# Hand-guided gripping tool for wound stators

**Who needs it**
- Motor factories that carry stators from pallet to machine and turn them over by hand. One operator should do it on the balancing rope hoist they own.
- They keep tools ten years and repair them with hand tools. Each tool serves one stator size, but sizes differ between buyers.

**The work**
- Stator up to 30 kg: stack 220 mm diameter by 115 mm, 200 mm high over the windings. Only the stack may be touched, unmarked.
- Hold three times the load, also if air or power fails.
- Turn by hand to upright, lying and upturned, and stay there with the centre of mass 10 mm off.
- Open: 25 mm free all round the stack. Stroke within 2 s, with both of the operator's hands occupied.
- 100 mm free above the turning stator for loose leads.
- 200 stators a shift, indoors, some dust.

**The operator**
- Grip and buttons within 900 to 1,300 mm of the floor, with the stator's underside at 300 or 1,000 mm.
- Raise or lower with under 30 N; handles survive a 200 N jerk.
- Half a turn each way about the rope; hangs within 3° of plumb, loaded or empty.

**Limits**
- 45 kg; 700 mm wide; 1,400 mm from the hoist's limit switch to the turning stator's lowest point.

**The hoist**
- M12 stud on a 5 mm rope; 12-pole M12 plug with 24 V DC, CAN bus and two stop channels; air at 6 bar.
- It needs load and hand-force signals from the tool.

**Business**
- 25 a year; a premium product, where reliability outranks price.
- EN 14238; emergency stops to ISO 13850.
- The maker has a general machine-building shop, with suppliers for castings, mouldings, sheet metal, machining, printing, springs, coatings and electronics.

# The design

## What the stator and the hoist ask

- Grip: 3 × 30 kg × 9.81 ÷ (2 jaws × friction 0.5) = 883 N a jaw. I design for 890 N.
- Rope: about 35 kg of tool and 30 kg of stator give 640 N.
- Turning: 30 kg, 10 mm off centre, gives 2.9 N m.
- Handles: 200 N at a handle's end bracket, 350 mm from the frame's crossbar, gives 70 N m.
- Life: 200 grips × 250 days × 10 years = 500,000.

## From the stack to the rope

**1. Grip the stack from outside.** An expanding mandrel in the bore would press on the teeth and pass through the windings, and turning over would still need bearings outside. Two curved jaws, each covering 110° and 110 mm of height, touch only the stack. NBR liners 6 mm thick spread 1,160 N over about 20,000 mm² of projected area, or 0.06 MPa. Each liner sits on a rolled steel shoe in a welded cage. Four M8 screws hold the cage, so another stator size changes the jaw and not the arm.

**2. Hang the arms on parallel links.** Jaws on slides would also stay parallel, but the rails need wipers against dust, and their play grows at the jaws, 294 mm below. Two 90 mm links an arm, pivoted 50 and 110 mm from the middle, swing 32° and open each jaw 49.6 mm. The jaw dips only 4.2 mm on the way.
- The outer link carries 1,160 N × 294 mm ÷ 57 mm = 6.0 kN.
- On 12 mm pins in two 6 mm cheeks that is 41 MPa, which PTFE-lined bushes take without grease; their limit at slow swings is about 140 MPa.
- The arm is a 30 × 50 × 5 mm S355 tube. At the gusset's toe it sees 1,160 N × 210 mm ÷ 5,340 mm³ = 46 MPa. An ordinary fillet-welded detail takes about 80 MPa for 500,000 cycles.

**3. Drive both jaws from one cylinder.** An electric screw would need a motor, brake and drive on the tool. Air is there already, and a stalled cylinder follows the liners as they settle. A 63 mm cylinder laid between the arms would pull hard enough, but needs 99 mm of stroke and lets one jaw arrive first and drag the stator.

Instead, an upright 80 × 35 mm cylinder lifts a crosshead, whose two 55 mm toggles spread the upper ends of the inner links.
- Pull at 6 bar: 4,712 mm² × 0.6 MPa gives about 2,820 N.
- The toggles then lie 20° from straight. The geometry gives 1,480 N a jaw before friction.
- After seals, pins and hanging weight I estimate 1,160 N at 6 bar and 950 N at 5 bar.
- Opening takes 26.6 mm of stroke. Another 8 mm stay in reserve for wear and spring, and a shim behind each jaw sets this.

**4. Keep the grip when something fails.** A pilot-operated check valve on the cylinder traps the pressure. A pressure switch closes at 5 bar and keeps the shutting coil fed, so leaks are made up while power and air last. The second piston switch drops out 3 mm before the piston lands, so empty jaws give no grip signal. A pen through the valve lid vents the check valve.

**5. Turn the stator on friction, with detents.** A turning motor would add mass for a 2.9 N m task. Each jaw sits on a 100 mm aluminium drum, which presses a filled PTFE ring on the arm's steel disc. The grip supplies the thrust: at 5 bar, (950 + 90 N of spring) × friction 0.1 × 25 mm × 2 drums = 5.2 N m. Ball plungers mark 0, 90 and 180°; screw heads meet stop dogs at 0 and 240°.

**6. Let the tool swivel, but not endlessly.** A rotary air union would allow endless turns, but adds seals that wear and drag. The air coil therefore ends outside the swivel, and a loose stop ring ends the turn at 240° each way before the coil winds up. A 12-way slip ring passes the nine electric lines. A 51103 thrust bearing carries the rope load, and a 2 kN load cell has room for three times 640 N. Below it, a row of ten holes at 16 mm pitch levels the tool fore and aft, and two trim screws level it sideways.

## What the operator holds

**7. Long handles and two button heights.** One short handle would be too low at the pallet or too high at the machine. The sensing grip is 573 mm long, and the button groups sit about 710 and 200 mm above the stator's underside. The frame is 25 × 2 mm S355 tube, clamped by its crossbar. At the crossbar an upright sees 70 N m ÷ 770 mm³ = 91 MPa. Two 5 mm pins set the 10° lean, so it doesn't rest on clamp friction.

**8. Sense the hand by a floating sleeve.** The sleeve moves 1.5 mm each way on PTFE bushes. Four springs of 3.7 N/mm give 22 N at full travel. A magnet and Hall sensor read it, and a time-of-flight sensor looks for the hand.

**9. Two buttons move the jaws.** Enable is on the left, grip and release on the right. The control head's mode key hangs at 1,750 mm at the machine, 450 mm too high, so the controller must also change the mode when float, the lowest button on the left, is pressed with enable held. Its firmware isn't part of this design yet. Both buttons are wired to it already, and the boxes need no fourth one. Meter-in throttles slow the stroke. Three latching stops, one on the control head and one at each button height, lie in series in both channels.

## Making 25 a year

No piece earns a die or mould.
- **Plates** (S235, S355): laser-cut. Pivot holes are made in a jig; the arms' pin and axle bores are finished after welding, which would pull them out of line.
- **Arms, cages, stem, frame:** sawn tube and bar with laser-cut plates, welded and painted.
- **Pins, axles, spindle:** turned from 42CrMo4. Guide rollers are phosphor bronze.
- **Yoke, drums, housings:** aluminium 6061, milled or turned, to save mass.
- **Valve box, lids, cover:** laser-cut sheet, folded where needed.
- **Six button-box shells:** nylon powder prints, since their ports and wire passages differ.
- **Bought:** cylinder, valves, bearings, bushes, load cell, slip ring, buttons, plugs, hoses and cables.

## Cables and air

- Wires between the upper and lower button boxes run inside the uprights; the loom from left to right runs along the crossbar. One trunk takes the 4 mm air tube from swivel to valve box, with cables for the swivel, control head, button boxes and valves.
- The left loom has 5 poles and the valve line 8, so they can't be swapped.

## Assembly and service

1. Weld and paint arms, jaws, stem and frame; press links and bushes at the bench; fit drums, jaws and liners to the arms.
2. On the rear body plate, fit pivot pins, links, cylinder and toggles; hang the arms; close with the front plate.
3. Add valve tray, fittings and hoses.
4. Bolt on stem, control head, frame and handles.
5. Build the swivel, hang it on the cross bolt, and thread the buffer on the rope before the stud goes in.
6. Lay cables, close lids and cover, then level the tool.

Beam pins slide out once a set screw is loosened. Four screws through the liner's holes free a worn shoe.

## Check against the brief

- **Three times the load:** to be tested; 950 N a jaw estimated against 883 N. On an oily stack with friction 0.25 the factor falls to 1.6. The operating instructions therefore have oily stacks wiped clean before they are gripped.
- **Grip kept without air or power:** to be tested for leakage; from 5 bar, a loss of about 0.3 bar brings a jaw down to 883 N.
- **Only the stack touched, unmarked:** contact met, with 110 mm liners on a 115 mm stack and the windings 5 mm inside its edge; marking to be tested.
- **Angle held:** to be tested; 5.2 against 2.9 N m.
- **Room round the stack:** met, 34 mm at the liners' tips, the closest place.
- **Stroke in 2 s:** to be tested; 1.1 s at 25 mm/s. But the jaws travel on half a bar, and at that metered flow 5 bar takes at least (5 − 0.5) ÷ 1.5 × 1.1 s = 3.3 s more. The second air stage named below must therefore fill the cylinder past the throttle.
- **Both hands occupied:** met for the operator, but safe closing is missed. Blocked jaws still build up full force while the buttons are held, and the check valve keeps it after they are let go, so a second person must keep clear. That is no safeguard: the jaws must close on a pressure too low to injure a hand, to be found by test, and get 6 bar only once they are at the stack. Still to be worked out are the second air stage, since the present valve needs 2 bar to shift, and how to keep a single fault from letting in 6 bar too early. The model doesn't have this low-pressure closing.
- **Room for leads:** met, 132 mm below the arm beams.
- **Ten years' use:** to be tested.
- **Repair with hand tools:** partly met; pivot and beam pins, shoes and jaws come off with keys, but worn bushes and toggle pins need a press. Arms, outer links, and the crosshead with toggles and inner links are therefore sold as spares with these fitted, to be exchanged with keys.
- **Grip and button heights:** partly met; grouped buttons at 970 to 1,050 mm over the pallet and 1,160 to 1,240 mm at the machine, with at least 120 mm of the sensing grip inside the range. The control head's stop and mode key are too high at the machine, but the stops at either height do the same, and so will float with enable once the firmware has it.
- **Hand force:** to be tested; 22 N plus about 4 N of drag.
- **200 N jerk:** to be tested; the tubes have margin, 91 MPa against a yield of 355 MPa, but the pinned clamps need proof.
- **Half a turn:** met, 240° each way.
- **Plumb within 3°:** to be tested. The stator shifts the lean by at most 1.6°; the hole pitch adds to it.
- **Mass:** about 35 kg estimated; to be weighed. The tool outweighs its load.
- **Width:** met, 595 mm.
- **Height:** met, about 1,230 mm.
- **EN 14238 and ISO 13850:** EN 14238 is missed until the jaws close safely; all else is to be tested.
- **Hoist connections:** met for the M12 stud and the 12-pole lead; load and hand signals to be tested. The thread of the hoist's air port is still to be asked of the buyer.
- **Dust:** to be tested.
- **Cost:** not costed.

design.py (build123d, millimetres) builds the pieces and their assembly, and ends with product, the parts list, where each made piece names the folder of its shop programs. Its other words: bodies: what moves as one, the first standing still; joins: how the copies of a body hold; joints: a tree, each at 0 in the pose drawn; stops: copies that meet at the end of a range; loops: pins that close a linkage; followers: pushed along until they touch; springs: their two ends; order: each copy with the way it comes from, and how far; show: about six seconds of the product at work; stands: false if it is held, hung or bolted down; mounted: what a wall, door or bench holds; part_of: the larger machine; carries: the load of its use; yearly: how many are made in a year; spec: the ratings, loads, sizes and flows of such a product; drives: what moves each axis; tools: tool points with their payload; harnesses: wires and cables with their ends, holds and runs, cut to length. Part 1 of 4:

FILE: design.py
"""Hand-guided stator gripper for a balancing rope hoist: swivel, stem, air-driven parallel jaws with turn-over, and an H-frame with a sensing handle."""

import functools
import math
from typing import NamedTuple

from build123d import *


RIGHT, LEFT, BACK, FRONT, UP, DOWN = (1, 0, 0), (-1, 0, 0), (0, 1, 0), (0, -1, 0), (0, 0, 1), (0, 0, -1)
SIDES = (-1, 1)
ON_FLOOR = (Align.CENTER, Align.CENTER, Align.MIN)
HANGING = (Align.CENTER, Align.CENTER, Align.MAX)


def sin(degrees):
    return math.sin(math.radians(degrees))


def cos(degrees):
    return math.cos(math.radians(degrees))


def polar(radius, degrees):
    return radius * cos(degrees), radius * sin(degrees)


def corners(x, y):
    return [(sx * x, sy * y) for sx in SIDES for sy in SIDES]


# ---- Fits and threads
RUN, PRESS, LEAD_IN = 0.05, 0.03, 0.5  # off a running shaft, onto a pressed one, chamfer at their ends
PIN_PLAY = 0.03  # off a pin that runs in a lined bush
PITCH = {2.5: 0.45, 3: 0.5, 4: 0.7, 5: 0.8, 6: 1, 8: 1.25, 10: 1.5, 12: 1.75}
CLEAR = {2.5: 2.7, 3: 3.4, 4: 4.5, 5: 5.5, 6: 6.6, 8: 9, 10: 11}
ACROSS_FLATS = {5: 8, 6: 10, 8: 13, 10: 16, 12: 18}
CAP_HEAD = {2.5: 4.5, 3: 5.5, 4: 7, 5: 8.5, 6: 10, 8: 13, 10: 16}
SUNK_HEAD = 2.24  # ISO 10642, in diameters
BOARD_T, BOARD_HOLE = 1.6, 3.2

# ---- The work: a wound stator
STACK_D, STACK_H, STACK_BORE, STATOR_SLOTS = 220, 115, 135, 36
WINDING_D, WINDING_W, WINDING_H, STATOR_H, LACES, LACE_T = 210, 32, 38, 200, STATOR_SLOTS, 1
SLOT_R, SLOT_L, SLOT_W = 84, 22, 6

# ---- Jaws
Z_JAW = STATOR_H / 2
LINER_T, LINER_SQUEEZE, SHOE_T, SHOE_H, SHOE_ARC = 6, 0.5, 3, 110, 110
SHOE_R = STACK_D / 2 + LINER_T - LINER_SQUEEZE
RIB_R, RIB_OUTER_R, RIB_T, RIB_PITCH, RIB_SPAN = SHOE_R + SHOE_T, 138, 6, 47, 220
POST, POST_ANGLE, LINER_HOLE = 15, 49, 10
SHOE_SCREWS = corners(POST_ANGLE, RIB_PITCH / 2)  # angle and height
JAW_BACK_X, JAW_BACK_W, JAW_BACK_T = 129, 60, 6
SHIM_T = 1  # fitted between 0 and 3, so that the links lean as drawn on a gauge stack
JAW_SCREWS = corners(18, RIB_PITCH / 2)

# ---- Turn-over drums
DRUM_X, DRUM_D, DRUM_T = JAW_BACK_X + JAW_BACK_T + SHIM_T, 100, 20
DRUM_LAND = (70, 1)  # only this presses the friction ring
FRICTION_BORE, FRICTION_T = 20.5, 2
DISC_X, DISC_D, DISC_T = DRUM_X + DRUM_T + FRICTION_T, 104, 12
AXLE_HEAD_D, AXLE_HEAD_T, AXLE_CAP_D, AXLE_CAP_T, WAVE_GAP = 18, 3, 24, 5, 3.8
WAVE_RING = (17.6, 13.4)
AXLE_TUBE_D, AXLE_TUBE_L = 22, 44
TURN_OVER, STRIKER_ANGLE, STRIKER_AT, DRUM_LOCK_AT = 240, 8, 14, 7
DOG_L, DOG_W, DOG_T, DOG_R, DOG_SEAT_R, DOG_FOOT_L = 24, 14, 10, 50.5, 46.5, 11.5
DOG_LAG = math.degrees(math.atan2(DOG_W / 2, DOG_R) + math.asin(CAP_HEAD[6] / 2 / math.hypot(DOG_W / 2, DOG_R)))
DOG_ANGLES = (STRIKER_ANGLE - DOG_LAG, STRIKER_ANGLE + TURN_OVER + DOG_LAG - 360)  # upward from the front
DOG_MIDDLE, DOG_SPREAD = sum(DOG_ANGLES) / 2, (DOG_ANGLES[0] - DOG_ANGLES[1]) / 2
DETENT_R, DETENT_ANGLE, DETENTS, DIMPLE_D = 41, DOG_MIDDLE - 90, (0, 90, 180), 5.5
PLUNGER_D, PLUNGER_L, PLUNGER_GAP, BALL_D, BALL_STROKE = 10, 19, 0.3, 6, 2
SEAT_D, SEAT_L = 8, 6  # the dimples are in hardened buttons, set flush with retaining compound
BALL_SINK = (DIMPLE_D + BALL_D - BALL_D / sin(45)) / 2

# ---- Parallelogram links and arms
Z_PIVOT, PIVOTS = 480, (50, 110)
LINK, LINK_W, LINK_T, LINK_END, LINK_CORNER, SHUT = 90, 32, 6, 16, 9, 17.5
SWING = 32  # opens each jaw by 49.6
PIN_D, BUSH_D, BUSH_FLANGE_D, BUSH_FLANGE_T, BUSH_L = 12, 14, 20, 1, 12  # ISO 3547 wrapped bushes, lined with PTFE
HUB_D, HUB_SEAT_D, LEVER_W, LEVER_TAPER = 24, 20, 40, 40
LINK_GAP, BODY_GAP, END_FLOAT = 22.8, 38, 0.4
HUB_L = BODY_GAP - END_FLOAT - 2 * BUSH_FLANGE_T
PIN_FLANGE_D, PIN_FLANGE_T, PIN_SCREW_AT = 30, 3, 10.5
BEAM_X, Z_BEAM = PIVOTS[0] - LINK * sin(SHUT), Z_PIVOT - LINK * cos(SHUT)  # the inner beam pin
BEAM_T, BEAM_ABOVE, BEAM_BELOW, BEAM_NOSE, BEAM_PIN_L = 20, 18, 22, 16, 35
BEAM_PIN_HEAD, BEAM_PIN_GROOVE = (16, 3), (11, 4, 3)  # the groove's diameter, width of floor and radius of flanks
ARM, ARM_DEEP, ARM_WALL, ARM_MITRE, Z_ARM_FOOT, ARM_CAP_T = 30, 50, 5, 30, 62, 2  # EN 10210 hollow section
ARM_X, Z_ARM_TOP = DISC_X + DISC_T + ARM / 2, Z_BEAM + BEAM_ABOVE
GUSSET, GUSSET_T = 62, BEAM_T  # its toes are ground; each grip puts 50 MPa on the tube there

# ---- Toggle drive
EAR, EAR_R, TOGGLE, TOGGLE_W, TOGGLE_T, TOGGLE_PIN_D = 40, 11, 55, 20, 10, 10
TOGGLE_BUSH_D = 12
CROSS_PIN_X, CROSS_T, CROSS_NECK, CROSS_FOOT, CROSS_SLOT, CROSS_SLOT_TOP = 10.5, 34, 18, 22, 10.6, 17
GUIDE_DROP, GUIDE_PIN_D, GUIDE_PIN_L, GUIDE_W, GUIDE_ENDS, ROLLER_D, ROLLER_L = 14, 8, 53, 16, (-23, 14), 15.7, 9.4
OPENING_STOP_L = 45


def crosshead_height(lean):
    """Of the crosshead's pins above the pivots, when the links lean inward by so many degrees."""
    return EAR * cos(lean) - math.sqrt(TOGGLE**2 - (PIVOTS[0] + EAR * sin(lean) - CROSS_PIN_X) ** 2)


Z_CROSS = Z_PIVOT + crosshead_height(SHUT)
STROKE = crosshead_height(SHUT) - crosshead_height(SHUT - SWING)
RESERVE = 8  # of the stroke: 5.6 at each jaw, of which play and the arms' spring take about 1.2
# Compact cylinder ISO 21287 80 x 35, female rod end M12, ports G1/8. After seal friction, pin friction of 0.1 and the hanging
# weight, each jaw presses with 1160 N at 6 bar, and with 950 N at the pressure switch's 5 bar
CYL_BORE, CYL_STROKE, CYL_SIDE, CYL_L, CYL_NOSE, PISTON_T = 80, 35, 95.5, 89, 20, 12
ROD_D, ROD_THREAD, ROD_THREAD_L, ROD_OUT, ROD_STUD_L = 20, 12, 20, 9, 25
CYL_SCREW, CYL_SCREWS, CYL_PORTS, PORT_D, PORT_PITCH = 10, corners(36, 36), (8, CYL_L - 8), 9.7, 0.907
CYL_PULL, CYL_PUSH = 2820, 3010  # at 6 bar
GRIP_NEWTONS = 890  # what each jaw needs to hold three times the payload at a friction of 0.5
# Open, then gripping. Each switch is made within 3 of the piston's middle, so the second drops out 3 before the piston lands:
# empty jaws, a small stack, worn liners or a stack caught askew give no grip signal, and the hoist doesn't lift
PISTON_SWITCHES = [(20, 26), (20, 55)]

# ---- Body
BODY_W, BODY_ABOVE, BODY_BELOW, BODY_T, BODY_CORNER = 295, 38, 62, 8, 10
BODY_Y = BODY_GAP / 2 + BODY_T
BODY_POSTS, BODY_POST = [(-133, 27), (133, 27), (0, -54)], 16
SPARE_HOLES = [(-80, -53), (-80, -11), (118, -53)]
SLOT_COVER, SLOT_COVER_AT, SLOT_COVER_SCREWS = (36, 76), -6, [(-13, 24), (13, -24)]
HORN_X, HORN_ROOT = (50, 76), 50
Z_YOKE, YOKE_T, YOKE_W, YOKE_WING, YOKE_SCREWS_X = 633, 15, 92, 152, (57, 69)
Z_CYL = Z_YOKE - CYL_L
CROSS_TOP = Z_CYL - RESERVE - ROD_OUT - Z_CROSS
LUG_W, LUG_T, LUG_H, LUG_CORNER, TRIM = 86, 12, 22, 6, 4
TRIM_SLOT, Z_TRIM_SLOT = 10, 659.5  # the bolts lie under its upper flank
COVER_W, COVER_H, COVER_Y, Z_COVER, COVER_LIP, SHEET_T = 228, 135, -50, 512, 15, 1.5
COVER_TOP_SCREWS, COVER_LOW_SCREWS = [(s * 24, Z_YOKE + YOKE_T / 2) for s in SIDES], [(s * 67, 524) for s in SIDES]
SPACER_D, SPACER_L = 10, -COVER_Y - BODY_Y

# ---- Valve box behind the body; places in it are x and height from its middle
VALVE_BOX, VALVE_TRAY_DEEP, VALVE_LID_DEEP, VALVE_LAP, Z_VALVES = (204, 124), 48, 46, 14, 582
VALVE_LID = (VALVE_BOX[0] + 2 * SHEET_T + 0.6, VALVE_BOX[1] + 2 * SHEET_T + 1)
VALVE_Y = BODY_Y + SPACER_L
VALVE_BOX_SCREWS, VALVE_LID_SCREW_AT = [(s * 66, z) for s in SIDES for z in (-22, 40)], 50
VALVE_WINDOW, VALVE_WINDOW_AT = (56, 96, 6), 7
VALVE_AT, VALVE_SIZE, VALVE_FIXING, VALVE_PORTS, VALVE_EXHAUSTS = (-84, 0), (18, 100, 20), 20, (-22, 0, 18), (-10, 10)
REGULATOR_AT, REGULATOR_SIZE, REGULATOR_PORT = (40, -48), (44, 20, 20), 15
INLET_AT, LOOM_AT, PUSH_IN = (86, -14), (86, -38), 10
VALVE_BOARD, VALVE_BOARD_AT, VALVE_BOARD_SCREWS, STANDOFF_L = (66, 50), (63, 29), corners(28.5, 20.5), 10
PORT_BLOCK, PORT_NECK, PORT_SPREAD, THROTTLE_L = (32, 16, 18), 5, 10, 8
TEE_SPREAD, TEE_H = 5, 13

# ---- Stem and hanger
Z_FOOT, FOOT_W, FOOT_T, FOOT_SLOT, FOOT_SLOT_DEEP, FOOT_BOLT_X, Z_FOOT_BOLT = 650, 58, 30, 12.1, 21, 15, 660
STEM, STEM_WALL, Z_HANGER = 25, 3, 926
HANGER_T, HANGER_H, HANGER_ENDS, HANGER_FIRST, HANGER_PITCH, HANGER_COUNT, HANGER_HOLE = 20, 35, (-55, 125), -40, 16, 10, 10.2
Y_ROPE, Z_BOLT, BOLT_L, BOLT_NUT_X = HANGER_FIRST + HANGER_PITCH, 949, 60, 27

# ---- Control head
HEAD_Y, Z_HEAD, HEAD_W, HEAD_H, HEAD_L, HEAD_R, HEAD_NOSE = -110, 760, 122, 66, 119, 7, 65
HEAD_RECESS, HEAD_RECESS_DEEP, HEAD_ROOM, HEAD_ROOM_R, HEAD_SCREWS, PANEL_T = (116, 60, 4.5), 5, (110, 54), 16, corners(53, 25), 2
HEAD_STOP_AT, HEAD_KEY_AT, HEAD_LAMPS_AT, HEAD_WINDOW, HEAD_WINDOW_SLOT = (-28, 0), (23, -10), [(23, 12), (44, -10)], (16, 58), (8, 30)
KEY_D, LAMP_D, HEAD_BOARD = 16, 8, (104, 48)
HEAD_SOCKETS_AT, HEAD_REAR_SOCKET_X = (60, 40), 30  # left and right, from the face
CROWN_STEPS, CROWN_SCREWS, CROWN_LOCK_AT = [(108, 9), (74, 15)], [polar(45, a) for a in (45, 135, 225, 315)], 17
HEAD_BASE_D, HEAD_BASE_T, HEAD_BASE_SCREWS = 76, 9, [polar(28, a) for a in (90, 210, 330)]
HEAD_POST_ENDS, Z_HEAD_ARM, STEM_CLAMP, STEM_CLAMP_T, STEM_CLAMP_X = (719, 850), 836, (56, 28), 8, 19

# ---- Swivel
Z_SWIVEL, SWIVEL_W, SWIVEL_H, SWIVEL_R = 977, 108, 54, 8
CELL_D, CELL_H, CELL_RELIEF, CELL_SCREWS = 54, 14, (38, 0.5), [polar(23, a) for a in (45, 135, 225, 315)]
SWIVEL_ROOMS = [(96, 13), (76, 8), (CELL_D + 0.1, 7)]  # diameter and floor height: wiring room, under the board, load cell's seat
CLEVIS_D, CLEVIS_H, CLEVIS_FLATS, CLEVIS_SLOT, CLEVIS_SLOT_DEEP, Z_CLEVIS = 42, 38, 36, 20.6, 28, 938
CLEVIS_SHANK, CLEVIS_STUD, CLEVIS_DOWEL_Y = (19, 8.5), (12, 28), 15.5
CASTLE_NUT, NUT_PIN_D, Z_NUT_PIN = (6, 4), 3, 1006  # DIN 979 M12
CLEVIS_ROOF = Z_CLEVIS + CLEVIS_SLOT_DEEP - Z_BOLT
HANG = math.degrees(math.acos((Z_HANGER + HANGER_H - Z_BOLT) / math.hypot(CLEVIS_D / 2, CLEVIS_ROOF)) - math.atan2(CLEVIS_D / 2, CLEVIS_ROOF))  # until the hanger meets the fork's roof
SWIVEL_BOARD_D, SWIVEL_BOARD_BORE, SWIVEL_BOARD_SCREWS = 93, 57, [polar(42, a) for a in (90, 210, 330)]
Z_NECK, NECK_SPIGOT, NECK_FLANGE, NECK_BARREL = Z_SWIVEL + SWIVEL_H, 2, (116, 12), (64, 43)
Z_NECK_TOP = Z_NECK + NECK_FLANGE[1] + NECK_BARREL[1]
NECK_SCREWS = [polar(53, a) for a in (45, 135, 225, 315)]
SPINDLE_D, SPINDLE_BORE, SPINDLE_FLANGE_D, SPINDLE_PILOT, ROTOR_SLEEVE, ROTOR_SEAT = 15, 8, 28, (13.5, 9), (10, 7.5, 6), 9.7
SEAL_D, SPINDLE_HEAD_D, SPINDLE_COLLAR_D, SPINDLE_FLATS = 20, 24, 42, 32
THRUST, THRUST_BORE, RADIAL, RADIAL_FLOAT, SEAL_H = (30, 9), 17, (32, 9), 0.5, 7  # ISO 104 51103, ISO 15 6002, DIN 3760
Z_SLIP, Z_SPINDLE, Z_THRUST, Z_RADIAL, Z_SEAL, Z_COLLAR, Z_LOCK, Z_PILOT = 1045, 1047, 1053, 1068, 1078, 1089.5, 1094.5, 1090
Z_NOSE, Z_LEAD, Z_BUFFER, Z_SPINDLE_TOP = Z_RADIAL + RADIAL[1], 1108.5, 1119, 1150
# The air coil ends on the housing and winds up with it, so a loose ring with two lost motions ends the swivel's turn
RING_D, RING_T, RING_LUG_R, RING_PIN_D, RING_PIN_L, RING_PIN_R, RING_SCREW_R, RING_SLOT, RING_TURN = 44, 3, 31, 5, 12, 15.5, 27, 90, 150
SWIVEL_TURN = RING_SLOT + RING_TURN
SLIP_D, SLIP_L, SLIP_FLANGE, SLIP_ROTOR_L, SLIP_SCREWS = 22, 28, (48, 2.4), 9, [polar(19, a) for a in (90, 210, 330)]
BUFFER_D, BUFFER_H, BUFFER_CONE, BUFFER_LOCK_AT = 80, 68, 14, 21
AIR_BRACKET_X, AIR_BRACKET_H, AIR_BRACKET_T, AIR_BRACKET_CUT = (-66, -24), 52, 12, (28, 32)
AIR_BLOCK, AIR_BLOCK_X, Z_AIR_BLOCK, Z_AIR, AIR_SCREWS_X, Z_AIR_SCREWS = (22, 36, 18), -35, 1012, 1038, (-41, -29), 1019
COIL_R, COIL_HOSE, COIL_PITCH, COIL_TURNS, COIL_RISE, COIL_GUARD = SWIVEL_W / 2 + AIR_BRACKET_T + AIR_BLOCK[2] / 2, 12, 23, 5.5, 19, 72
GUARD_WIRE, GUARD_TURNS = 1.6, 32
LEAD_R, LEAD_D, LEAD_PITCH, LEAD_TURNS, LEAD_START = 50, 8, 23, 3, 80
LEAD_TIE_ANGLE, LEAD_TIE_DROP, LEAD_TIE_T = 480, 11.5, 5  # takes the coiled lead's pull
Z_LEAD_TIE = Z_LEAD + LEAD_PITCH * (LEAD_TIE_ANGLE - LEAD_START) / 360 + LEAD_TIE_DROP

# ---- H-frame; its own z runs along the uprights
FRAME_Y, Z_FRAME, FRAME_LEAN = -110, 448, 10
TUBE_D, TUBE_WALL, TUBE_SEAT, UPRIGHT_X, UPRIGHT_L = 25, 2, 25.3, 190, 680
STANDOFF_X, STANDOFF_SCREW, SADDLE_PLAY = 98, 14, 0.25
FRAME_PIN_D, FRAME_PIN_L, FRAME_PIN_HOLE = 5, 60, 5.3  # sets the lean and takes the handles' twist
CLAMP_W, CLAMP_T, CLAMP_GAP, CLAMP_BACK, CLAMP_SEAT, CLAMP_SCREW, CLAMP_WINDOW = 46, 22, 4, 20, 9, 17, (7.5, 11, 2.5)
BRACKET, BRACKET_WALL, BRACKET_TAIL, BRACKET_SLEEVE_D, TUBE_NUT_L = 20, 2, 20, 15.5, 20
HANDLE_OUT, HANDLE_Y, HANDLE_L, HANDLE_WALL = 74, -40, 736, 3
BRACKET_Z, BRACKET_REACH = (UPRIGHT_L + BRACKET) / 2, math.hypot(HANDLE_OUT, HANDLE_Y)
WRAP_FROM, WRAP_TURNS, WRAP_PITCH, WRAP_T, LOOM_D = (70, 46), 7, 11, 1.2, 9

# ---- Sensing handle
GRIP_D, SLEEVE_D, SLEEVE_WALL, SLEEVE_ENDS, GRIP_TOP, GRIP_RINGS = 36, 32, 2, (-299, 298), 274, (-185, 156)
GRIP_FLANGE_D, GRIP_FLANGE_H, GRIP_SPIGOT = 52, 14, 16
SENSOR_D, SENSOR_ENDS, SENSOR_BASE = 76, (280, 322), (72, 3)
SENSOR_BORE, SENSOR_ROOM, SLIDE_BORE, SLEEVE_TRAVEL = 68, (287, 314), 25.5, 1.5
SLEEVE_BUSH = (28, 25.15, 10)  # PTFE: a side push of 40 N drags with 4 N, inside the dead band of 5 N
BUSH_LIP_D, BUSH_LIP_H, BUSH_SEAT_L = 27.4, 2, SLEEVE_BUSH[2] + 0.2  # the lower bush snaps in behind this lip
COLLAR_D, COLLAR_T, COLLAR_SKIRT_D, SPRING_R, MAGNET_R = 54, 5, 37, 23, 22.5
SPRING_WIRE, SPRING_D, SPRING_COILS, SPRING_FREE, SPRING_FITTED = 0.8, 6.5, 6, 13.5, 11  # 22 N at full travel
LOWER_SPRING_FREE = 14.15  # the lower pair also carries the sleeve's 4.9 N
SPRING_GUIDE, SPRING_GUIDE_DEEP = (4, 32), 5.5
SENSOR_SCREW_ANGLES, SENSOR_SCREW_Z, SENSOR_SOCKET_Z, SENSOR_LOCK_Z = (105, 228, 20), 283.5, 307, 318
HALL_BOARD_R, HALL_BOARD_ARC, HALL_SCREWS, HALL_LIFT = (19.5, 33), 140, [polar(29, a) for a in (212, 298)], 0.5
RANGER_AT = polar(25, 246)

# ---- Button boxes; a shell's z runs from the upright's axis to its lid
BOX_W, BOX_H, BOX_R, BOX_BACK, BOX_RIM, BOX_TAPER, BOX_WALL = 66, 148, 7, 1, 52, 4, 3
TUB_R, TUB_BLEND, BOX_BOSS = 20, 7, (9, 18)  # the rounded tub behind the rim's flange
BOX_Z, BOX_INSET, BOX_YAW, BOX_BOLT, BOX_SEAT, BOX_WIRE_AT, BOX_WIRE_D, BOX_PASS_X, BOX_PASS_Y = (258, -263), 8, 11, 25, 16, 50, 12, 23, 54
WIRE_HOLES_Z = (BOX_Z[0] - BOX_WIRE_AT, BOX_Z[1] + BOX_WIRE_AT)
BOX_SCREWS, PORT_BOSS = corners(24.5, 65.5), {12: 5, 16: 6.8}
GASKET_T, GASKET_SHUT, LID_STOP_D = 3, 2, 6.5  # the lid is screwed down on four stops, and squeezes the foam by a third
BOX_FACE, BOX_SIDE = BOX_RIM + GASKET_SHUT + PANEL_T, BOX_INSET + BOX_W / 2
BUTTON_D, BUTTON_HOLE, BUTTON_PITCH, BUTTON_DEEP, BEZEL_D = 22, 22.3, 40, 14, 30  # IEC 60947-5-1 D22
BUTTON_NOTCH = (3.2, 24.1 - BUTTON_HOLE / 2)  # its keyway
BOX_SOCKET, JUNCTION_SOCKET, JUNCTION_GLANDS = (-10, 22), (-46, 17), [(18, 39), (-28, 39)]
STATION_BOARD, JUNCTION_BOARD, JUNCTION_BOARD_Z, JUNCTION_SCREWS = (44, 104), (46, 88), 27, corners(18.5, 39.5)
BOARD_POST_D, STATION_POSTS, HEAD_POSTS = 5, corners(17, 20), [(-47, 0), (47, 0), (-14, 19), (14, -19)]

# ---- Connectors
SOCKET_FLANGE, SOCKET_BODY, SOCKET_COLLAR, SOCKET_SCREW, SOCKET_HOLE = (24, 52, 4), (18, 10), (16, 28, 6), 21, 19
HOOD_H, HOOD_OUTLET = 24, (20, 14)
ROUND_SOCKET_IN, ROUND_SOCKET_OUT, ELBOW_AXIS, ELBOW_TAIL = 10, 3, 14, 26
HOSE_D, Z_TIE, TIE_PEG, TIE_BORE, TIE_AXIS = 4, 697, 5, 13.6, 9.5
# What each line carries, from pin 1 on
HOIST_LINE, HEAD_LINE = "+24V GND CANH CANL STOP1_A STOP2_A SAFE STOP1_B STOP2_B", "+24V GND CANH CANL STOP1_A STOP2_A LOAD"
UNFUSED_LINE = HOIST_LINE.replace("+24V", "VIN").replace("SAFE", "SAFE_IN")
SUPPLY_LINE, BUS_LINE = "+24V GND SAFE STOP1_B STOP2_B", "CANH CANL GND STOP1_M STOP2_M"
CELL_LINE, HANDLE_LINE, LAMP_LINE, GRIP_LINE = "+5V GND CELL_P CELL_N", "+3V3 GND HAND SDA SCL", "SAFE GND ENABLE FLOAT LAMP", "ENABLE GND RELEASE GRIP"
COIL_LINE, SWITCH_LINE = "HOLD V_SHUT RELEASE V_OPEN", "+24V IS_OPEN +24V IS_SHUT +24V PRESSURE"
VALVE_LINE = "+24V IS_SHUT IS_OPEN PRESSURE " + COIL_LINE.replace("HOLD", "GRIP")
AIR_ELBOW, LOOM_BEHIND = 22, (TUBE_D + LOOM_D) / 2 + 0.5
GAUGE_L, BULKHEAD_L, STOP_PLATE_D, LAMP_LENS = 24, 22, 48, [(5, 0), (5, 1), (4, 1), (3, 3), (1, 3.5)]


# ======== Features that many pieces share
class Bore(NamedTuple):
    """A line of a hole table. kind: through, blind, flat, ream, tap (blind) or tap through; sink: a countersink's diameter."""

    at: tuple
    along: tuple
    d: float
    depth: float
    kind: str = "through"
    sink: float = 0
    fine: float = 0

    @property
    def pitch(self):
        return self.fine or PITCH[self.d]

    @property
    def core(self):
        return round(self.d - self.pitch + 0.01, 1)


def place(at, way=UP, across=None):
    return Plane(at, x_dir=across, z_dir=way).location


def against(way):
    return tuple(-v for v in way)


@functools.cache
def hole_shape(h):
    r = h.d / 2
    outline = [(0, 0), *([(h.sink / 2, 0), (r, h.sink / 2 - r)] if h.sink else [(r, 0)]), (r, h.depth)]
    if h.kind == "tap":
        outline += [(h.core / 2, h.depth), (h.core / 2, h.depth + 3 * h.pitch)]
    r, depth = outline[-1]
    with BuildPart() as hole:
        revolve(half_section([*outline, (0, depth + 0.6 * r * (h.kind in ("tap", "blind")))]), Axis.Z)
    return hole.part


def drill(table):
    if table:
        add([place(h.at, h.along) * hole_shape(h._replace(at=(), along=())) for h in table], mode=Mode.SUBTRACT)


def reamed(at, along, d, depth):
    return Bore(at, along, d, depth, "ream", d + 2 * LEAD_IN)


def countersunk(at, along, d, depth):
    return Bore(at, along, CLEAR[d], depth, sink=SUNK_HEAD * d)


def half_section(points):
    with BuildSketch(Plane.XZ) as section:
        Polygon(*points, align=None)
    return section.sketch


def stepped(outside, inside=(), start=0, edge=LEAD_IN):
    """The half section of a turned piece, from (diameter, length) steps upward, with its outer corners chamfered and a taper onto each press seat."""

    def flank(steps, out):
        points, z = [], start
        for k, (d, length) in enumerate(steps):
            for n, way in ((k - 1, 1), (k + 1, -1)):
                rise = out * (d - steps[n][0]) if 0 <= n < len(steps) else d
                points += [(d / 2 - out * edge, z), (d / 2, z + way * edge)][::way] if rise > 3 * edge else [(d / 2, z + way * edge * (0 < rise < 0.2))]
                z += length * (way > 0)
        return points

    outer = flank(outside, 1)
    return half_section(outer + (flank(inside, -1) if inside else [(0, start), (0, outer[-1][1])])[::-1])


def stub(at, way, d, length, mode=Mode.ADD):
    with Locations(place(at, way)):
        Cylinder(d / 2, length, align=ON_FLOOR, mode=mode)


def hexagon(across_flats, plane=Plane.XY):
    with BuildSketch(plane) as section:
        RegularPolygon(across_flats / 2, 6, major_radius=False)
    return section.sketch


def ring(outside, bore, plane=Plane.XY):
    with BuildSketch(plane) as section:
        Circle(outside / 2)
        Circle(bore / 2, mode=Mode.SUBTRACT)
    return section.sketch


def square_tube(side, wall, plane=Plane.XY, deep=None):
    with BuildSketch(plane) as section:
        RectangleRounded(side, deep or side, wall + 1)
        RectangleRounded(side - 2 * wall, (deep or side) - 2 * wall, 1, mode=Mode.SUBTRACT)
    return section.sketch


def button_hole():
    with BuildSketch() as hole:
        Circle(BUTTON_HOLE / 2)
        Rectangle(*BUTTON_NOTCH, align=(Align.CENTER, Align.MIN))
    return hole.sketch


def rounded(width, height, radius, plane=Plane.XY, at=(0, 0)):
    with BuildSketch(plane) as section:
        with Locations(at):
            RectangleRounded(width, height, radius)
    return section.sketch


def sector(inner, outer, arc, z=0, middle=0):
    with BuildSketch(Plane.XY.offset(z)) as section:
        Circle(outer)
        Circle(inner, mode=Mode.SUBTRACT)
        Polygon((0, 0), *(polar(2 * outer, middle + k * arc / 2) for k in (-1, 0, 1)), align=None, mode=Mode.INTERSECT)
    return section.sketch


def channel(width, depth, plane):
    """Sheet folded to a U, with an inside radius of one thickness."""
    with BuildSketch(plane) as section:
        with Locations((0, depth)):
            RectangleRounded(width, 2 * depth, 2 * SHEET_T)
            RectangleRounded(width - 2 * SHEET_T, 2 * (depth - SHEET_T), SHEET_T, mode=Mode.SUBTRACT)
            Rectangle(width, depth, align=(Align.CENTER, Align.MIN), mode=Mode.SUBTRACT)
    return section.sketch


# ======== Jaws: a welded cage, bolted to its drum, with a rubber-lined shoe screwed in
def make_jaw_rib():
    with BuildPart() as rib:
        with BuildSketch():
            Circle(RIB_OUTER_R)
            Circle(RIB_R, mode=Mode.SUBTRACT)
            tip = RIB_R * cos(SHOE_ARC / 2)
            with Locations((tip, 0)):
                Rectangle(JAW_BACK_X + JAW_BACK_T - 1 - tip, RIB_SPAN, align=(Align.MIN, Align.CENTER), mode=Mode.INTERSECT)
            with Locations((JAW_BACK_X, 0)):
                Rectangle(JAW_BACK_T, JAW_BACK_W + 0.4, align=(Align.MIN, Align.CENTER), mode=Mode.SUBTRACT)
        extrude(amount=RIB_T)
    return rib.part


JAW_POST_HOLES = [Bore((0, 0, 0), RIGHT, 4, POST, "tap through")]


def make_jaw_post():
    with BuildPart() as post:
        Box(POST, POST, RIB_PITCH - RIB_T, align=(Align.MIN, Align.CENTER, Align.CENTER))
        drill(JAW_POST_HOLES)
    return post.part


def jaw_seat():
    with BuildSketch() as outline:
        Rectangle(JAW_BACK_W, 2 * RIB_PITCH + RIB_T)
        with Locations(JAW_SCREWS):
            Circle(CLEAR[8] / 2, mode=Mode.SUBTRACT)
    return outline.sketch


def make_jaw_back():
    with BuildPart() as back:
        extrude(jaw_seat(), JAW_BACK_T)
    return back.part


def make_jaw_shim():
    with BuildPart() as shim:
        extrude(jaw_seat(), SHIM_T)
    return shim.part


SHOE_SAG = 0.2  # the hollow face stands so far over the screws' heads
SHOE_HOLES = [Bore((*polar(SHOE_R - SHOE_SAG, a), z), (*polar(1, a), 0), CLEAR[4], SHOE_T + 2 * SHOE_SAG, sink=SUNK_HEAD * 4 + 2 * SHOE_SAG) for a, z in SHOE_SCREWS]


def make_shoe():
    with BuildPart() as shoe:
        extrude(sector(SHOE_R, RIB_R, SHOE_ARC, -SHOE_H / 2), SHOE_H)
        drill(SHOE_HOLES)
    return shoe.part


def make_liner():
    with BuildPart() as liner:
        extrude(sector(SHOE_R - LINER_T, SHOE_R, SHOE_ARC, -SHOE_H / 2), SHOE_H)
        for a, z in SHOE_SCREWS:  # a worn shoe is unscrewed through these
            stub((0, 0, z), (*polar(1, a), 0), LINER_HOLE, RIB_R, Mode.SUBTRACT)
    return liner.part


# ======== Turn-over: the drum's axle runs through the arm. A wave washer presses the friction ring while the jaw is empty;
# under the grip's thrust both rings together hold 5 to 7 N m. A ball plunger in each drum adds about 1.3 N m where it clicks into
# the disc: it squares the empty jaw, and finds the stator's upright, lying and upturned positions
DRUM_HOLES = [
    *(Bore((x, y, 0), UP, 8, DRUM_T, "tap through") for x, y in JAW_SCREWS),
    *(Bore((*polar(DRUM_D / 2, s * STRIKER_ANGLE), STRIKER_AT), (*polar(-1, s * STRIKER_ANGLE), 0), 6, 12, "tap") for s in SIDES),
    Bore((DRUM_D / 2, 0, DRUM_LOCK_AT), LEFT, CLEAR[6], 28, "blind"),
    Bore((DRUM_D / 2, 0, DRUM_LOCK_AT), LEFT, 6, (DRUM_D - PIN_D) / 2 + 1, "tap through"),
    *(Bore((*polar(DETENT_R, s * DETENT_ANGLE), 0), UP, PLUNGER_D, DRUM_T - DRUM_LAND[1], "tap through") for s in SIDES),  # one for each hand
]


def make_drum():
    with BuildPart() as drum:
        revolve(stepped([(DRUM_D, DRUM_T - DRUM_LAND[1]), DRUM_LAND], [(AXLE_HEAD_D + 1, AXLE_HEAD_T), (PIN_D, DRUM_T - AXLE_HEAD_T)]), Axis.Z)
        drill(DRUM_HOLES)
    return drum.part


def make_friction_ring():
    with BuildPart() as lining:
        extrude(ring(DRUM_D, FRICTION_BORE), FRICTION_T)
        with Locations((DETENT_R, 0)):  # the plunger keys it to the drum
            Hole(PLUNGER_D / 2 + 0.2)
    return lining.part


AXLE_L = DRUM_T + FRICTION_T + AXLE_TUBE_L + BUSH_FLANGE_T + WAVE_GAP
AXLE_HOLES = [Bore((0, 0, AXLE_L), DOWN, 6, 13, "tap")]


def make_axle():
    with BuildPart() as axle:
        revolve(stepped([(AXLE_HEAD_D, AXLE_HEAD_T - 0.3), (PIN_D + PRESS, DRUM_T - AXLE_HEAD_T), (PIN_D - RUN, AXLE_L - DRUM_T)], start=0.3), Axis.Z)
        drill(AXLE_HOLES)
    return axle.part


AXLE_CAP_HOLES = [countersunk((0, 0, AXLE_CAP_T), DOWN, 6, AXLE_CAP_T)]


def make_axle_cap():
    with BuildPart() as cap:
        revolve(stepped([(AXLE_CAP_D, AXLE_CAP_T)]), Axis.Z)
        drill(AXLE_CAP_HOLES)
    return cap.part


AXLE_TUBE_HOLES = [reamed((0, 0, AXLE_TUBE_L), DOWN, BUSH_D, AXLE_TUBE_L)]


def make_axle_tube():
    with BuildPart() as tube:
        revolve(stepped([(AXLE_TUBE_D - 0.1, AXLE_TUBE_L)]), Axis.Z)
        drill(AXLE_TUBE_HOLES)
    return tube.part


DISC_HOLES = [Bore((*polar(DOG_SEAT_R, s * DOG_SPREAD), DISC_T / 2), (*polar(-1, s * DOG_SPREAD), 0), 5, 9, "tap") for s in SIDES]
SEAT_HOLES = [Bore((*polar(DETENT_R, DETENT_ANGLE - DOG_MIDDLE + a), 0), UP, SEAT_D + RUN, SEAT_L, "flat") for a in DETENTS]


def make_disc():
    with BuildPart() as disc:
        with BuildSketch():
            Circle(DISC_D / 2)
            Circle(AXLE_TUBE_D / 2 + 0.2, mode=Mode.SUBTRACT)
            with PolarLocations(DOG_SEAT_R, 2, -DOG_SPREAD, 4 * DOG_SPREAD):
                Rectangle(DOG_T, DOG_W + 0.5, align=(Align.MIN, Align.CENTER), mode=Mode.SUBTRACT)
        extrude(amount=DISC_T)
        drill(DISC_HOLES + SEAT_HOLES)
    return disc.part


DOG_HOLES = [Bore((0, 0, DOG_T), DOWN, CLEAR[5], DOG_T)]


def make_stop_dog():
    with BuildPart() as dog:
        with Locations((-DISC_T / 2, 0)):
            Box(DOG_L, DOG_W, DOG_T, align=(Align.MIN, Align.CENTER, Align.MIN))
        with Locations((DOG_FOOT_L - DISC_T / 2, 0)):
            Box(DOG_L, DOG_W, DOG_R - DOG_SEAT_R, align=(Align.MIN, Align.CENTER, Align.MIN), mode=Mode.SUBTRACT)
        drill(DOG_HOLES)
    return dog.part


# ======== Arms
BEAM_PINS = (0, PIVOTS[1] - PIVOTS[0])
BEAM_LOCKS = [Bore((x, -BEAM_BELOW, BEAM_T / 2), BACK, 5, BEAM_BELOW - PIN_D / 2 + 1, "tap through") for x in BEAM_PINS]
BEAM_HOLES = [*(reamed((x, 0, BEAM_T), DOWN, PIN_D, BEAM_T) for x in BEAM_PINS), *BEAM_LOCKS]


def make_beam():
    with BuildPart() as beam:
        with BuildSketch() as outline:
            with Locations((-BEAM_NOSE, -BEAM_BELOW)):
                Rectangle(BEAM_NOSE + ARM_X - ARM / 2 - BEAM_X, BEAM_BELOW + BEAM_ABOVE, align=Align.MIN)
            chamfer(outline.vertices().group_by(Axis.X)[0], 12)
        extrude(amount=BEAM_T)
        drill(BEAM_HOLES)
    return beam.part


ARM_HOLES = [Bore((ARM / 2, 0, Z_JAW - Z_ARM_FOOT), LEFT, AXLE_TUBE_D, ARM), Bore((0, ARM_DEEP / 2, 100), FRONT, 3, ARM_WALL)]  # the second vents the tube


def make_arm_tube():
    with BuildPart() as tube:
        extrude(square_tube(ARM, ARM_WALL, Plane.XY.offset(-ARM), ARM_DEEP), Z_ARM_TOP - Z_ARM_FOOT + ARM)
        split(bisect_by=Plane.XY.rotated((-ARM_MITRE, 0, 0)))
        drill(ARM_HOLES)
    return tube.part


def make_arm_cap():
    with BuildPart() as cap:
        extrude(rounded(ARM - 2, ARM_DEEP - 2, ARM_WALL), ARM_CAP_T)
    return cap.part


def make_arm_foot():
    with BuildPart() as cap:
        extrude(rounded(ARM - 2, round(ARM_DEEP / cos(ARM_MITRE)) - 3, ARM_WALL), ARM_CAP_T)
    return cap.part


def make_gusset():
    toe, relief = 3, 6
    with BuildPart() as gusset:
        with BuildSketch():
            Polygon((relief, 0), (GUSSET, 0), (GUSSET, toe), (toe, GUSSET), (0, GUSSET), (0, relief), align=None)
        extrude(amount=GUSSET_T)
    return gusset.part


# ======== Links: two cheeks, pressed on their hub at the bench with a gauge pin through the lower eyes. Both pins slide in
OUTER_CHEEK_HOLES = [reamed((0, y, LINK_T), DOWN, d, LINK_T) for y, d in ((0, HUB_SEAT_D), (-LINK, BUSH_D))]
INNER_CHEEK_HOLES = [*OUTER_CHEEK_HOLES, reamed((0, EAR, LINK_T), DOWN, TOGGLE_PIN_D, LINK_T)]


def make_outer_cheek():
    with BuildPart() as cheek:
        with BuildSketch() as outline:
            with Locations((0, -LINK / 2)):
                Rectangle(LINK_W, LINK + 2 * LINK_END)
            chamfer(outline.vertices(), LINK_CORNER)
            fillet(outline.vertices(), 6)
        extrude(amount=LINK_T)
        drill(OUTER_CHEEK_HOLES)
    return cheek.part


def make_inner_cheek():
    half = [(LINK_W / 2 - LINK_CORNER, -LINK - LINK_END), (LINK_W / 2, LINK_CORNER - LINK - LINK_END), (LINK_W / 2, -LEVER_TAPER), (LEVER_W / 2, 0), (EAR_R - 1, EAR + EAR_R)]
    with BuildPart() as cheek:
        with BuildSketch() as outline:
            Polygon(*half, *((-x, y) for x, y in reversed(half)), align=None)
            fillet(outline.vertices(), 6)
        extrude(amount=LINK_T)
        drill(INNER_CHEEK_HOLES)
    return cheek.part


def make_link_hub():
    seat = (HUB_SEAT_D + PRESS, (HUB_L - LINK_GAP) / 2)
    with BuildPart() as hub:
        revolve(stepped([seat, (HUB_D, LINK_GAP), seat], [(BUSH_D, HUB_L)], -HUB_L / 2), Axis.Z)
    return hub.part


PIVOT_PIN_HOLES = [Bore((0, -PIN_SCREW_AT, -PIN_FLANGE_T), UP, CLEAR[4], PIN_FLANGE_T)]


def make_pivot_pin():
    """Slides in from behind; a screw through its flange keeps it from turning and wandering."""
    with BuildPart() as pin:
        revolve(stepped([(PIN_FLANGE_D, PIN_FLANGE_T), (PIN_D - PIN_PLAY, 2 * BODY_Y)], start=-PIN_FLANGE_T), Axis.Z)
        drill(PIVOT_PIN_HOLES)
    return pin.part


def make_beam_pin():
    """Slides in from behind; the beam's set screw stands in its groove."""
    d, floor, flank = BEAM_PIN_GROOVE
    with BuildPart() as pin:
        revolve(stepped([BEAM_PIN_HEAD, (PIN_D - PIN_PLAY, BEAM_PIN_L)], start=-BEAM_PIN_L / 2 - BEAM_PIN_HEAD[1]), Axis.Z)
        with BuildSketch(Plane.XZ):
            with Locations((d / 2 + flank, 0)):
                SlotCenterToCenter(floor, 2 * flank, rotation=90)
        revolve(axis=Axis.Z, mode=Mode.SUBTRACT)
    return pin.part


# ======== Toggle drive
TOGGLE_HOLES = [reamed((x, 0, TOGGLE_T), DOWN, TOGGLE_BUSH_D, TOGGLE_T) for x in (0, TOGGLE)]


def make_toggle():
    with BuildPart() as toggle:
        with BuildSketch():
            SlotCenterPoint((TOGGLE / 2, 0), (TOGGLE, 0), TOGGLE_W)
        extrude(amount=TOGGLE_T)
        drill(TOGGLE_HOLES)
    return toggle.part


def make_toggle_pin():
    with BuildPart() as pin:
        revolve(stepped([(TOGGLE_PIN_D + PRESS, LINK_T), (TOGGLE_PIN_D - PIN_PLAY, CROSS_T - LINK_T)], start=-CROSS_T / 2), Axis.Z)
    return pin.part


CROSSHEAD_HOLES = [
    *(reamed((s * CROSS_PIN_X, 0, CROSS_T / 2), DOWN, TOGGLE_PIN_D, CROSS_T) for s in SIDES),
    reamed((0, -GUIDE_DROP, CROSS_T / 2), DOWN, GUIDE_PIN_D, CROSS_T),
    Bore((0, CROSS_TOP, 0), FRONT, ROD_THREAD, CROSS_TOP - CROSS_SLOT_TOP, "tap through"),
]


def make_crosshead():
    half = [(8, -CROSS_FOOT), (CROSS_PIN_X + 10, -8), (CROSS_PIN_X + 10, 8), (CROSS_NECK / 2, 11), (CROSS_NECK / 2, CROSS_TOP)]
    with BuildPart() as head:
        with BuildSketch() as outline:
            Polygon(*half, *((-x, y) for x, y in reversed(half)), align=None)
            *lower, roots, top = outline.vertices().group_by(Axis.Y)
            fillet(roots, 6.5)
            fillet([corner for row in (*lower, top) for corner in row], 2)
        extrude(amount=CROSS_T / 2, both=True)
        with Locations((0, CROSS_SLOT_TOP)):
            Box(2 * CROSS_T, CROSS_SLOT_TOP + CROSS_FOOT, CROSS_SLOT, align=(Align.CENTER, Align.MAX, Align.CENTER), mode=Mode.SUBTRACT)
        drill(CROSSHEAD_HOLES)
    return head.part


def make_guide_pin():
    journal = (GUIDE_PIN_D - RUN, (GUIDE_PIN_L - CROSS_T) / 2)
    with BuildPart() as pin:
        revolve(stepped([journal, (GUIDE_PIN_D + PRESS, CROSS_T), journal], start=-GUIDE_PIN_L / 2), Axis.Z)
    return pin.part


def make_roller():
    with BuildPart() as roller:
        revolve(stepped([(ROLLER_D, ROLLER_L)], [(GUIDE_PIN_D, ROLLER_L)]), Axis.Z)
    return roller.part


# ======== Body: two plates on three posts; their horns carry the yoke, from which the cylinder hangs
YOKE_SCREWS = [(s * x, Z_YOKE + YOKE_T / 2 - Z_PIVOT) for s in SIDES for x in YOKE_SCREWS_X]
STANDOFF_SCREWS = [(x, Z_FRAME - Z_PIVOT + z) for x, z in corners(STANDOFF_X, STANDOFF_SCREW)]
BODY_HOLES = [
    *(reamed((s * x, 0, BODY_T), DOWN, PIN_D, BODY_T) for s in SIDES for x in PIVOTS),
    *(countersunk((x, y, BODY_T), DOWN, 6, BODY_T) for x, y in BODY_POSTS),
    *(Bore((x, y, BODY_T), DOWN, CLEAR[6], BODY_T) for x, y in YOKE_SCREWS),
    *(Bore((x, y + SLOT_COVER_AT, BODY_T), DOWN, 4, BODY_T, "tap through") for x, y in SLOT_COVER_SCREWS),
]
FRONT_PLATE_HOLES = [
    *BODY_HOLES,
    *(Bore((x, z - Z_PIVOT, BODY_T), DOWN, 4, BODY_T, "tap through") for x, z in COVER_LOW_SCREWS),
    *(Bore((x, y, BODY_T), DOWN, 6, BODY_T, "tap through") for x, y in SPARE_HOLES),
    *(countersunk((x, y, 0), UP, 6, BODY_T) for x, y in STANDOFF_SCREWS),
]
REAR_PLATE_HOLES = [
    *BODY_HOLES,
    *(Bore((x, Z_VALVES + z - Z_PIVOT, BODY_T), DOWN, 4, BODY_T, "tap through") for x, z in VALVE_BOX_SCREWS),
    *(Bore((s * x, -PIN_SCREW_AT, BODY_T), DOWN, 4, BODY_T, "tap through") for s in SIDES for x in PIVOTS),
]


def body_outline():
    top = Z_YOKE + YOKE_T - Z_PIVOT
    half = [(BODY_W / 2, -BODY_BELOW), (BODY_W / 2, BODY_ABOVE - BODY_CORNER), (BODY_W / 2 - BODY_CORNER, BODY_ABOVE), (HORN_X[1], BODY_ABOVE), (HORN_X[1], top), (HORN_X[0], top), (HORN_X[0], HORN_ROOT)]
    with BuildSketch() as outline:
        Polygon(*half, *((-x, y) for x, y in reversed(half)), align=None)
        fillet(outline.vertices(), 3)
        SlotCenterPoint((0, sum(GUIDE_ENDS) / 2), (0, GUIDE_ENDS[1]), GUIDE_W, mode=Mode.SUBTRACT)
    return outline.sketch


def make_front_plate():
    with BuildPart() as plate:
        extrude(body_outline(), BODY_T)
        drill(FRONT_PLATE_HOLES)
    return plate.part


def make_rear_plate():
    with BuildPart() as plate:
        extrude(body_outline(), BODY_T)
        drill(REAR_PLATE_HOLES)
    return plate.part


BODY_POST_HOLES = [*(Bore((0, s * BODY_GAP / 2, 0), (0, -s, 0), 6, 10, "tap") for s in SIDES), Bore((0, 0, BODY_POST / 2), DOWN, 6, BODY_POST, "tap through")]


def make_body_post():
    with BuildPart() as post:
        Box(BODY_POST, BODY_GAP, BODY_POST)
        drill(BODY_POST_HOLES)
    return post.part


def make_slot_cover():
    with BuildPart() as cover:
        with BuildSketch():
            RectangleRounded(*SLOT_COVER, 2)
            with Locations(SLOT_COVER_SCREWS):
                Circle(CLEAR[4] / 2, mode=Mode.SUBTRACT)
        extrude(amount=SHEET_T)
    return cover.part


YOKE_HOLES = [
    *(Bore((x, y, 0), UP, CLEAR[CYL_SCREW], YOKE_T) for x, y in CYL_SCREWS),
    *(Bore((x, y, YOKE_T / 2), (0, -math.copysign(1, y), 0), 6, 13.5, "tap") for out in YOKE_SCREWS_X for x, y in corners(out, BODY_GAP / 2)),
    *(Bore((x, COVER_Y, z - Z_YOKE), BACK, 4, 10, "tap") for x, z in COVER_TOP_SCREWS),
    *(Bore((s * LUG_W / 2, 0, Z_FOOT_BOLT - Z_YOKE), (-s, 0, 0), 6, LUG_W / 2 - FOOT_BOLT_X - TRIM, "tap through") for s in SIDES),
]


def make_yoke():
    with BuildPart() as yoke:
        with BuildSketch() as plan:
            Rectangle(YOKE_WING, BODY_GAP)
            with Locations((0, COVER_Y)):
                Rectangle(YOKE_W, YOKE_W / 2 - COVER_Y, align=(Align.CENTER, Align.MIN))
            fillet(plan.vertices(), 3.5)
        extrude(amount=YOKE_T)
        with BuildSketch(Plane.XZ) as lug:
            with Locations((0, YOKE_T)):
                Rectangle(LUG_W, LUG_H, align=(Align.CENTER, Align.MIN))
            chamfer(lug.vertices().group_by(Axis.Y)[-1], LUG_CORNER)
            with Locations([(s * FOOT_BOLT_X, Z_TRIM_SLOT - Z_YOKE) for s in SIDES]):
                SlotCenterToCenter(2 * TRIM, TRIM_SLOT, mode=Mode.SUBTRACT)
        extrude(amount=LUG_T / 2, both=True)
        drill(YOKE_HOLES)
    return yoke.part


COVER_SCREWS = [(x, z - Z_COVER) for x, z in COVER_TOP_SCREWS + COVER_LOW_SCREWS]


def make_cover():
    """The face stands in XZ; the lip at its foot points back."""
    with BuildPart() as cover:
        with BuildSketch(Plane.YZ) as section:
            Polygon((0, 0), (COVER_LIP, 0), (COVER_LIP, SHEET_T), (SHEET_T, SHEET_T), (SHEET_T, COVER_H), (0, COVER_H), align=None)
            fillet(section.vertices().sort_by_distance((SHEET_T, SHEET_T))[0], SHEET_T)
            fillet(section.vertices().sort_by_distance((0, 0))[0], 2 * SHEET_T)
        extrude(amount=COVER_W / 2, both=True)
        drill([Bore((x, 0, z), BACK, CLEAR[4], SHEET_T) for x, z in COVER_SCREWS])
    return cover.part


SPACER_BORE = 5


def make_spacer():
    with BuildPart() as spacer:
        extrude(ring(SPACER_D, SPACER_BORE), SPACER_L)
    return spacer.part


# ======== Valve box: two folded trays. Their floors lie in XY; in the product, y points down in the tray and up in the lid
VALVE_FIXINGS = [(VALVE_AT[0], VALVE_AT[1] + s * VALVE_FIXING) for s in SIDES] + [(REGULATOR_AT[0] + s * REGULATOR_PORT, REGULATOR_AT[1]) for s in SIDES]
VALVE_STANDOFFS = [(VALVE_BOARD_AT[0] + x, VALVE_BOARD_AT[1] + z) for x, z in VALVE_BOARD_SCREWS]
TRAY_FLOOR_HOLES = [(CLEAR[4], VALVE_BOX_SCREWS + VALVE_FIXINGS), (4.2, VALVE_STANDOFFS), (12.2, [INLET_AT]), (16.2, [LOOM_AT])]
TRAY_SIDE_HOLES = [Bore((x, y, VALVE_TRAY_DEEP - VALVE_LAP / 2), (-math.copysign(1, x), 0, 0), 5.4, SHEET_T) for x, y in corners(VALVE_BOX[0] / 2, VALVE_LID_SCREW_AT)]
LID_SIDE_HOLES = [Bore((x, y, VALVE_LID_DEEP - VALVE_LAP / 2), (-math.copysign(1, x), 0, 0), 5, SHEET_T) for x, y in corners(VALVE_LID[0] / 2, VALVE_LID_SCREW_AT)]
VENT_HOLE = Bore((0, Z_CYL + CYL_PORTS[0] - Z_VALVES, 0), UP, 8, SHEET_T)  # a pen through it presses the check valve's vent, and frees the jaws without power


def make_valve_tray():
    with BuildPart() as tray:
        extrude(channel(VALVE_BOX[0], VALVE_TRAY_DEEP, Plane.XZ), VALVE_BOX[1] / 2 - 2 * SHEET_T, both=True)
        extrude(channel(VALVE_BOX[1], VALVE_TRAY_DEEP, Plane.YZ), VALVE_BOX[0] / 2 - 2 * SHEET_T, both=True)
        extrude(rounded(*VALVE_WINDOW, at=(0, -VALVE_WINDOW_AT)), SHEET_T, mode=Mode.SUBTRACT)
        drill([Bore((x, -z, 0), UP, d, SHEET_T) for d, spots in TRAY_FLOOR_HOLES for x, z in spots])
        drill(TRAY_SIDE_HOLES)
    return tray.part


def make_valve_lid():
    with BuildPart() as lid:
        extrude(channel(VALVE_LID[0], VALVE_LID_DEEP, Plane.XZ), VALVE_LID[1] / 2 - 2 * SHEET_T, both=True)
        extrude(channel(VALVE_LID[1], VALVE_LID_DEEP, Plane.YZ), VALVE_LID[0] / 2 - 2 * SHEET_T, both=True)
        drill([*LID_SIDE_HOLES, VENT_HOLE])
    return lid.part


# ======== Stem: its foot slides on the yoke's lug to level the tool sideways; the hanger's holes level it fore and aft
FOOT_HOLES = [Bore((s * FOOT_BOLT_X, -FOOT_T / 2, Z_FOOT_BOLT - Z_FOOT), BACK, 8.4, FOOT_T) for s in SIDES]

def make_stem_foot():
    with BuildPart() as foot:
        Box(FOOT_W, FOOT_T, FOOT_T, align=ON_FLOOR)
        Box(FOOT_W, FOOT_SLOT, FOOT_SLOT_DEEP, align=ON_FLOOR, mode=Mode.SUBTRACT)
        drill(FOOT_HOLES)
    return foot.part


STEM_HOLES = [Bore((0, -STEM / 2, Z_TIE - Z_FOOT - FOOT_T), BACK, TIE_PEG, STEM_WALL)]  # vents the weld, then takes a cable tie


def make_stem():
    with BuildPart() as stem:
        extrude(square_tube(STEM, STEM_WALL), Z_HANGER - Z_FOOT - FOOT_T)
        drill(STEM_HOLES)
    return stem.part


HANGER_HOLES = [Bore((HANGER_T / 2, HANGER_FIRST + k * HANGER_PITCH, Z_BOLT - Z_HANGER), LEFT, HANGER_HOLE, HANGER_T) for k in range(HANGER_COUNT)]


def make_hanger():
    with BuildPart() as hanger:
        with Locations((0, HANGER_ENDS[0])):
            Box(HANGER_T, HANGER_ENDS[1] - HANGER_ENDS[0], HANGER_H, align=(Align.CENTER, Align.MIN, Align.MIN))
        drill(HANGER_HOLES)
    return hanger.part


# ======== Control head: its origin lies on the post's axis
def socket_holes(at, inward, wall, row=UP):
    screws = [tuple(Vector(at) + Vector(row) * s * SOCKET_SCREW) for s in SIDES]
    return [Bore(at, inward, SOCKET_HOLE, wall + 1), *(Bore(spot, inward, 3, wall + 6, "tap through") for spot in screws)]


HEAD_WALL, HEAD_TAIL = (HEAD_H - HEAD_ROOM[1]) / 2, HEAD_L - HEAD_NOSE
HEAD_FACE_HOLES = [Bore((x, HEAD_RECESS_DEEP - HEAD_NOSE, z), BACK, 3, 8, "tap") for x, z in HEAD_SCREWS]
HEAD_REAR_HOLES = [Bore((x, HEAD_TAIL, z), FRONT, 3, 8, "tap") for x, z in HEAD_SCREWS]
HEAD_SIDE_HOLES = [
    *(Bore((0, 0, s * HEAD_H / 2), (0, 0, -s), TUBE_D + 1, HEAD_WALL) for s in SIDES),
    *(Bore((x, y, HEAD_H / 2), DOWN, 4, HEAD_WALL, "tap through") for x, y in CROWN_SCREWS),
    *(Bore((x, y, -HEAD_H / 2), UP, 4, HEAD_WALL, "tap through") for x, y in HEAD_BASE_SCREWS),
    *(h for s, back in zip(SIDES, HEAD_SOCKETS_AT) for h in socket_holes((s * HEAD_W / 2, back - HEAD_NOSE, 0), (-s, 0, 0), HEAD_WALL)),
]


def make_head_housing():
    face = Plane.XZ.offset(HEAD_NOSE)
    with BuildPart() as housing:
        extrude(rounded(HEAD_W, HEAD_H, HEAD_R, face), -HEAD_L)
        extrude(rounded(*HEAD_ROOM, HEAD_ROOM_R, face), -HEAD_L, mode=Mode.SUBTRACT)
        extrude(rounded(*HEAD_RECESS, face), -HEAD_RECESS_DEEP, mode=Mode.SUBTRACT)
        drill(HEAD_FACE_HOLES + HEAD_REAR_HOLES + HEAD_SIDE_HOLES)
    return housing.part


def make_head_panel():
    hole = button_hole()
    with BuildPart() as panel:
        with BuildSketch():
            RectangleRounded(HEAD_RECESS[0] - 0.6, HEAD_RECESS[1] - 0.6, HEAD_RECESS[2])
            RectangleRounded(*HEAD_WINDOW_SLOT, 2, mode=Mode.SUBTRACT)
            for d, spots in ((CLEAR[3], HEAD_SCREWS), (KEY_D + 0.2, [HEAD_KEY_AT]), (LAMP_D + 0.2, HEAD_LAMPS_AT)):
                with Locations(spots):
                    Circle(d / 2, mode=Mode.SUBTRACT)
            with Locations(HEAD_STOP_AT):
                add(hole, mode=Mode.SUBTRACT)
        extrude(amount=PANEL_T)
    return panel.part


def make_head_window():
    with BuildPart() as window:
        extrude(rounded(*HEAD_WINDOW, 1), 1)
    return window.part


HEAD_LID_T = 3
HEAD_LID_HOLES = [Bore((-HEAD_REAR_SOCKET_X + s * SOCKET_SCREW, 0, HEAD_LID_T), DOWN, 3, HEAD_LID_T, "tap through") for s in SIDES]


def make_head_lid():
    with BuildPart() as lid:
        with BuildSketch():
            RectangleRounded(HEAD_W, HEAD_H, HEAD_R)
            with Locations(HEAD_SCREWS):
                Circle(CLEAR[3] / 2, mode=Mode.SUBTRACT)
            with Locations((-HEAD_REAR_SOCKET_X, 0)):
                Circle(SOCKET_HOLE / 2, mode=Mode.SUBTRACT)
        extrude(amount=HEAD_LID_T)
        drill(HEAD_LID_HOLES)
    return lid.part


CROWN_HOLES = [
    *(countersunk((x, y, CROWN_STEPS[0][1]), DOWN, 4, CROWN_STEPS[0][1]) for x, y in CROWN_SCREWS),
    Bore((0, CROWN_STEPS[1][0] / 2, CROWN_LOCK_AT), FRONT, 6, (CROWN_STEPS[1][0] - TUBE_D) / 2 + 1, "tap through"),
]


def make_head_crown():
    with BuildPart() as crown:
        revolve(stepped(CROWN_STEPS, [(TUBE_SEAT, sum(h for _, h in CROWN_STEPS))], edge=2), Axis.Z)
        drill(CROWN_HOLES)
    return crown.part


HEAD_BASE_HOLES = [countersunk((x, y, 0), UP, 4, HEAD_BASE_T) for x, y in HEAD_BASE_SCREWS]


def make_head_base():
    with BuildPart() as base:
        revolve(stepped([(HEAD_BASE_D, HEAD_BASE_T)], [(TUBE_SEAT, HEAD_BASE_T)], edge=1), Axis.Z)
        drill(HEAD_BASE_HOLES)
    return base.part


def make_head_post():
    length = HEAD_POST_ENDS[1] - HEAD_POST_ENDS[0]
    with BuildPart() as post:
        extrude(ring(TUBE_D, TUBE_D - 2 * TUBE_WALL), length)
    return post.part


HEAD_ARM_L = -HEAD_Y - STEM / 2 - STEM_CLAMP_T
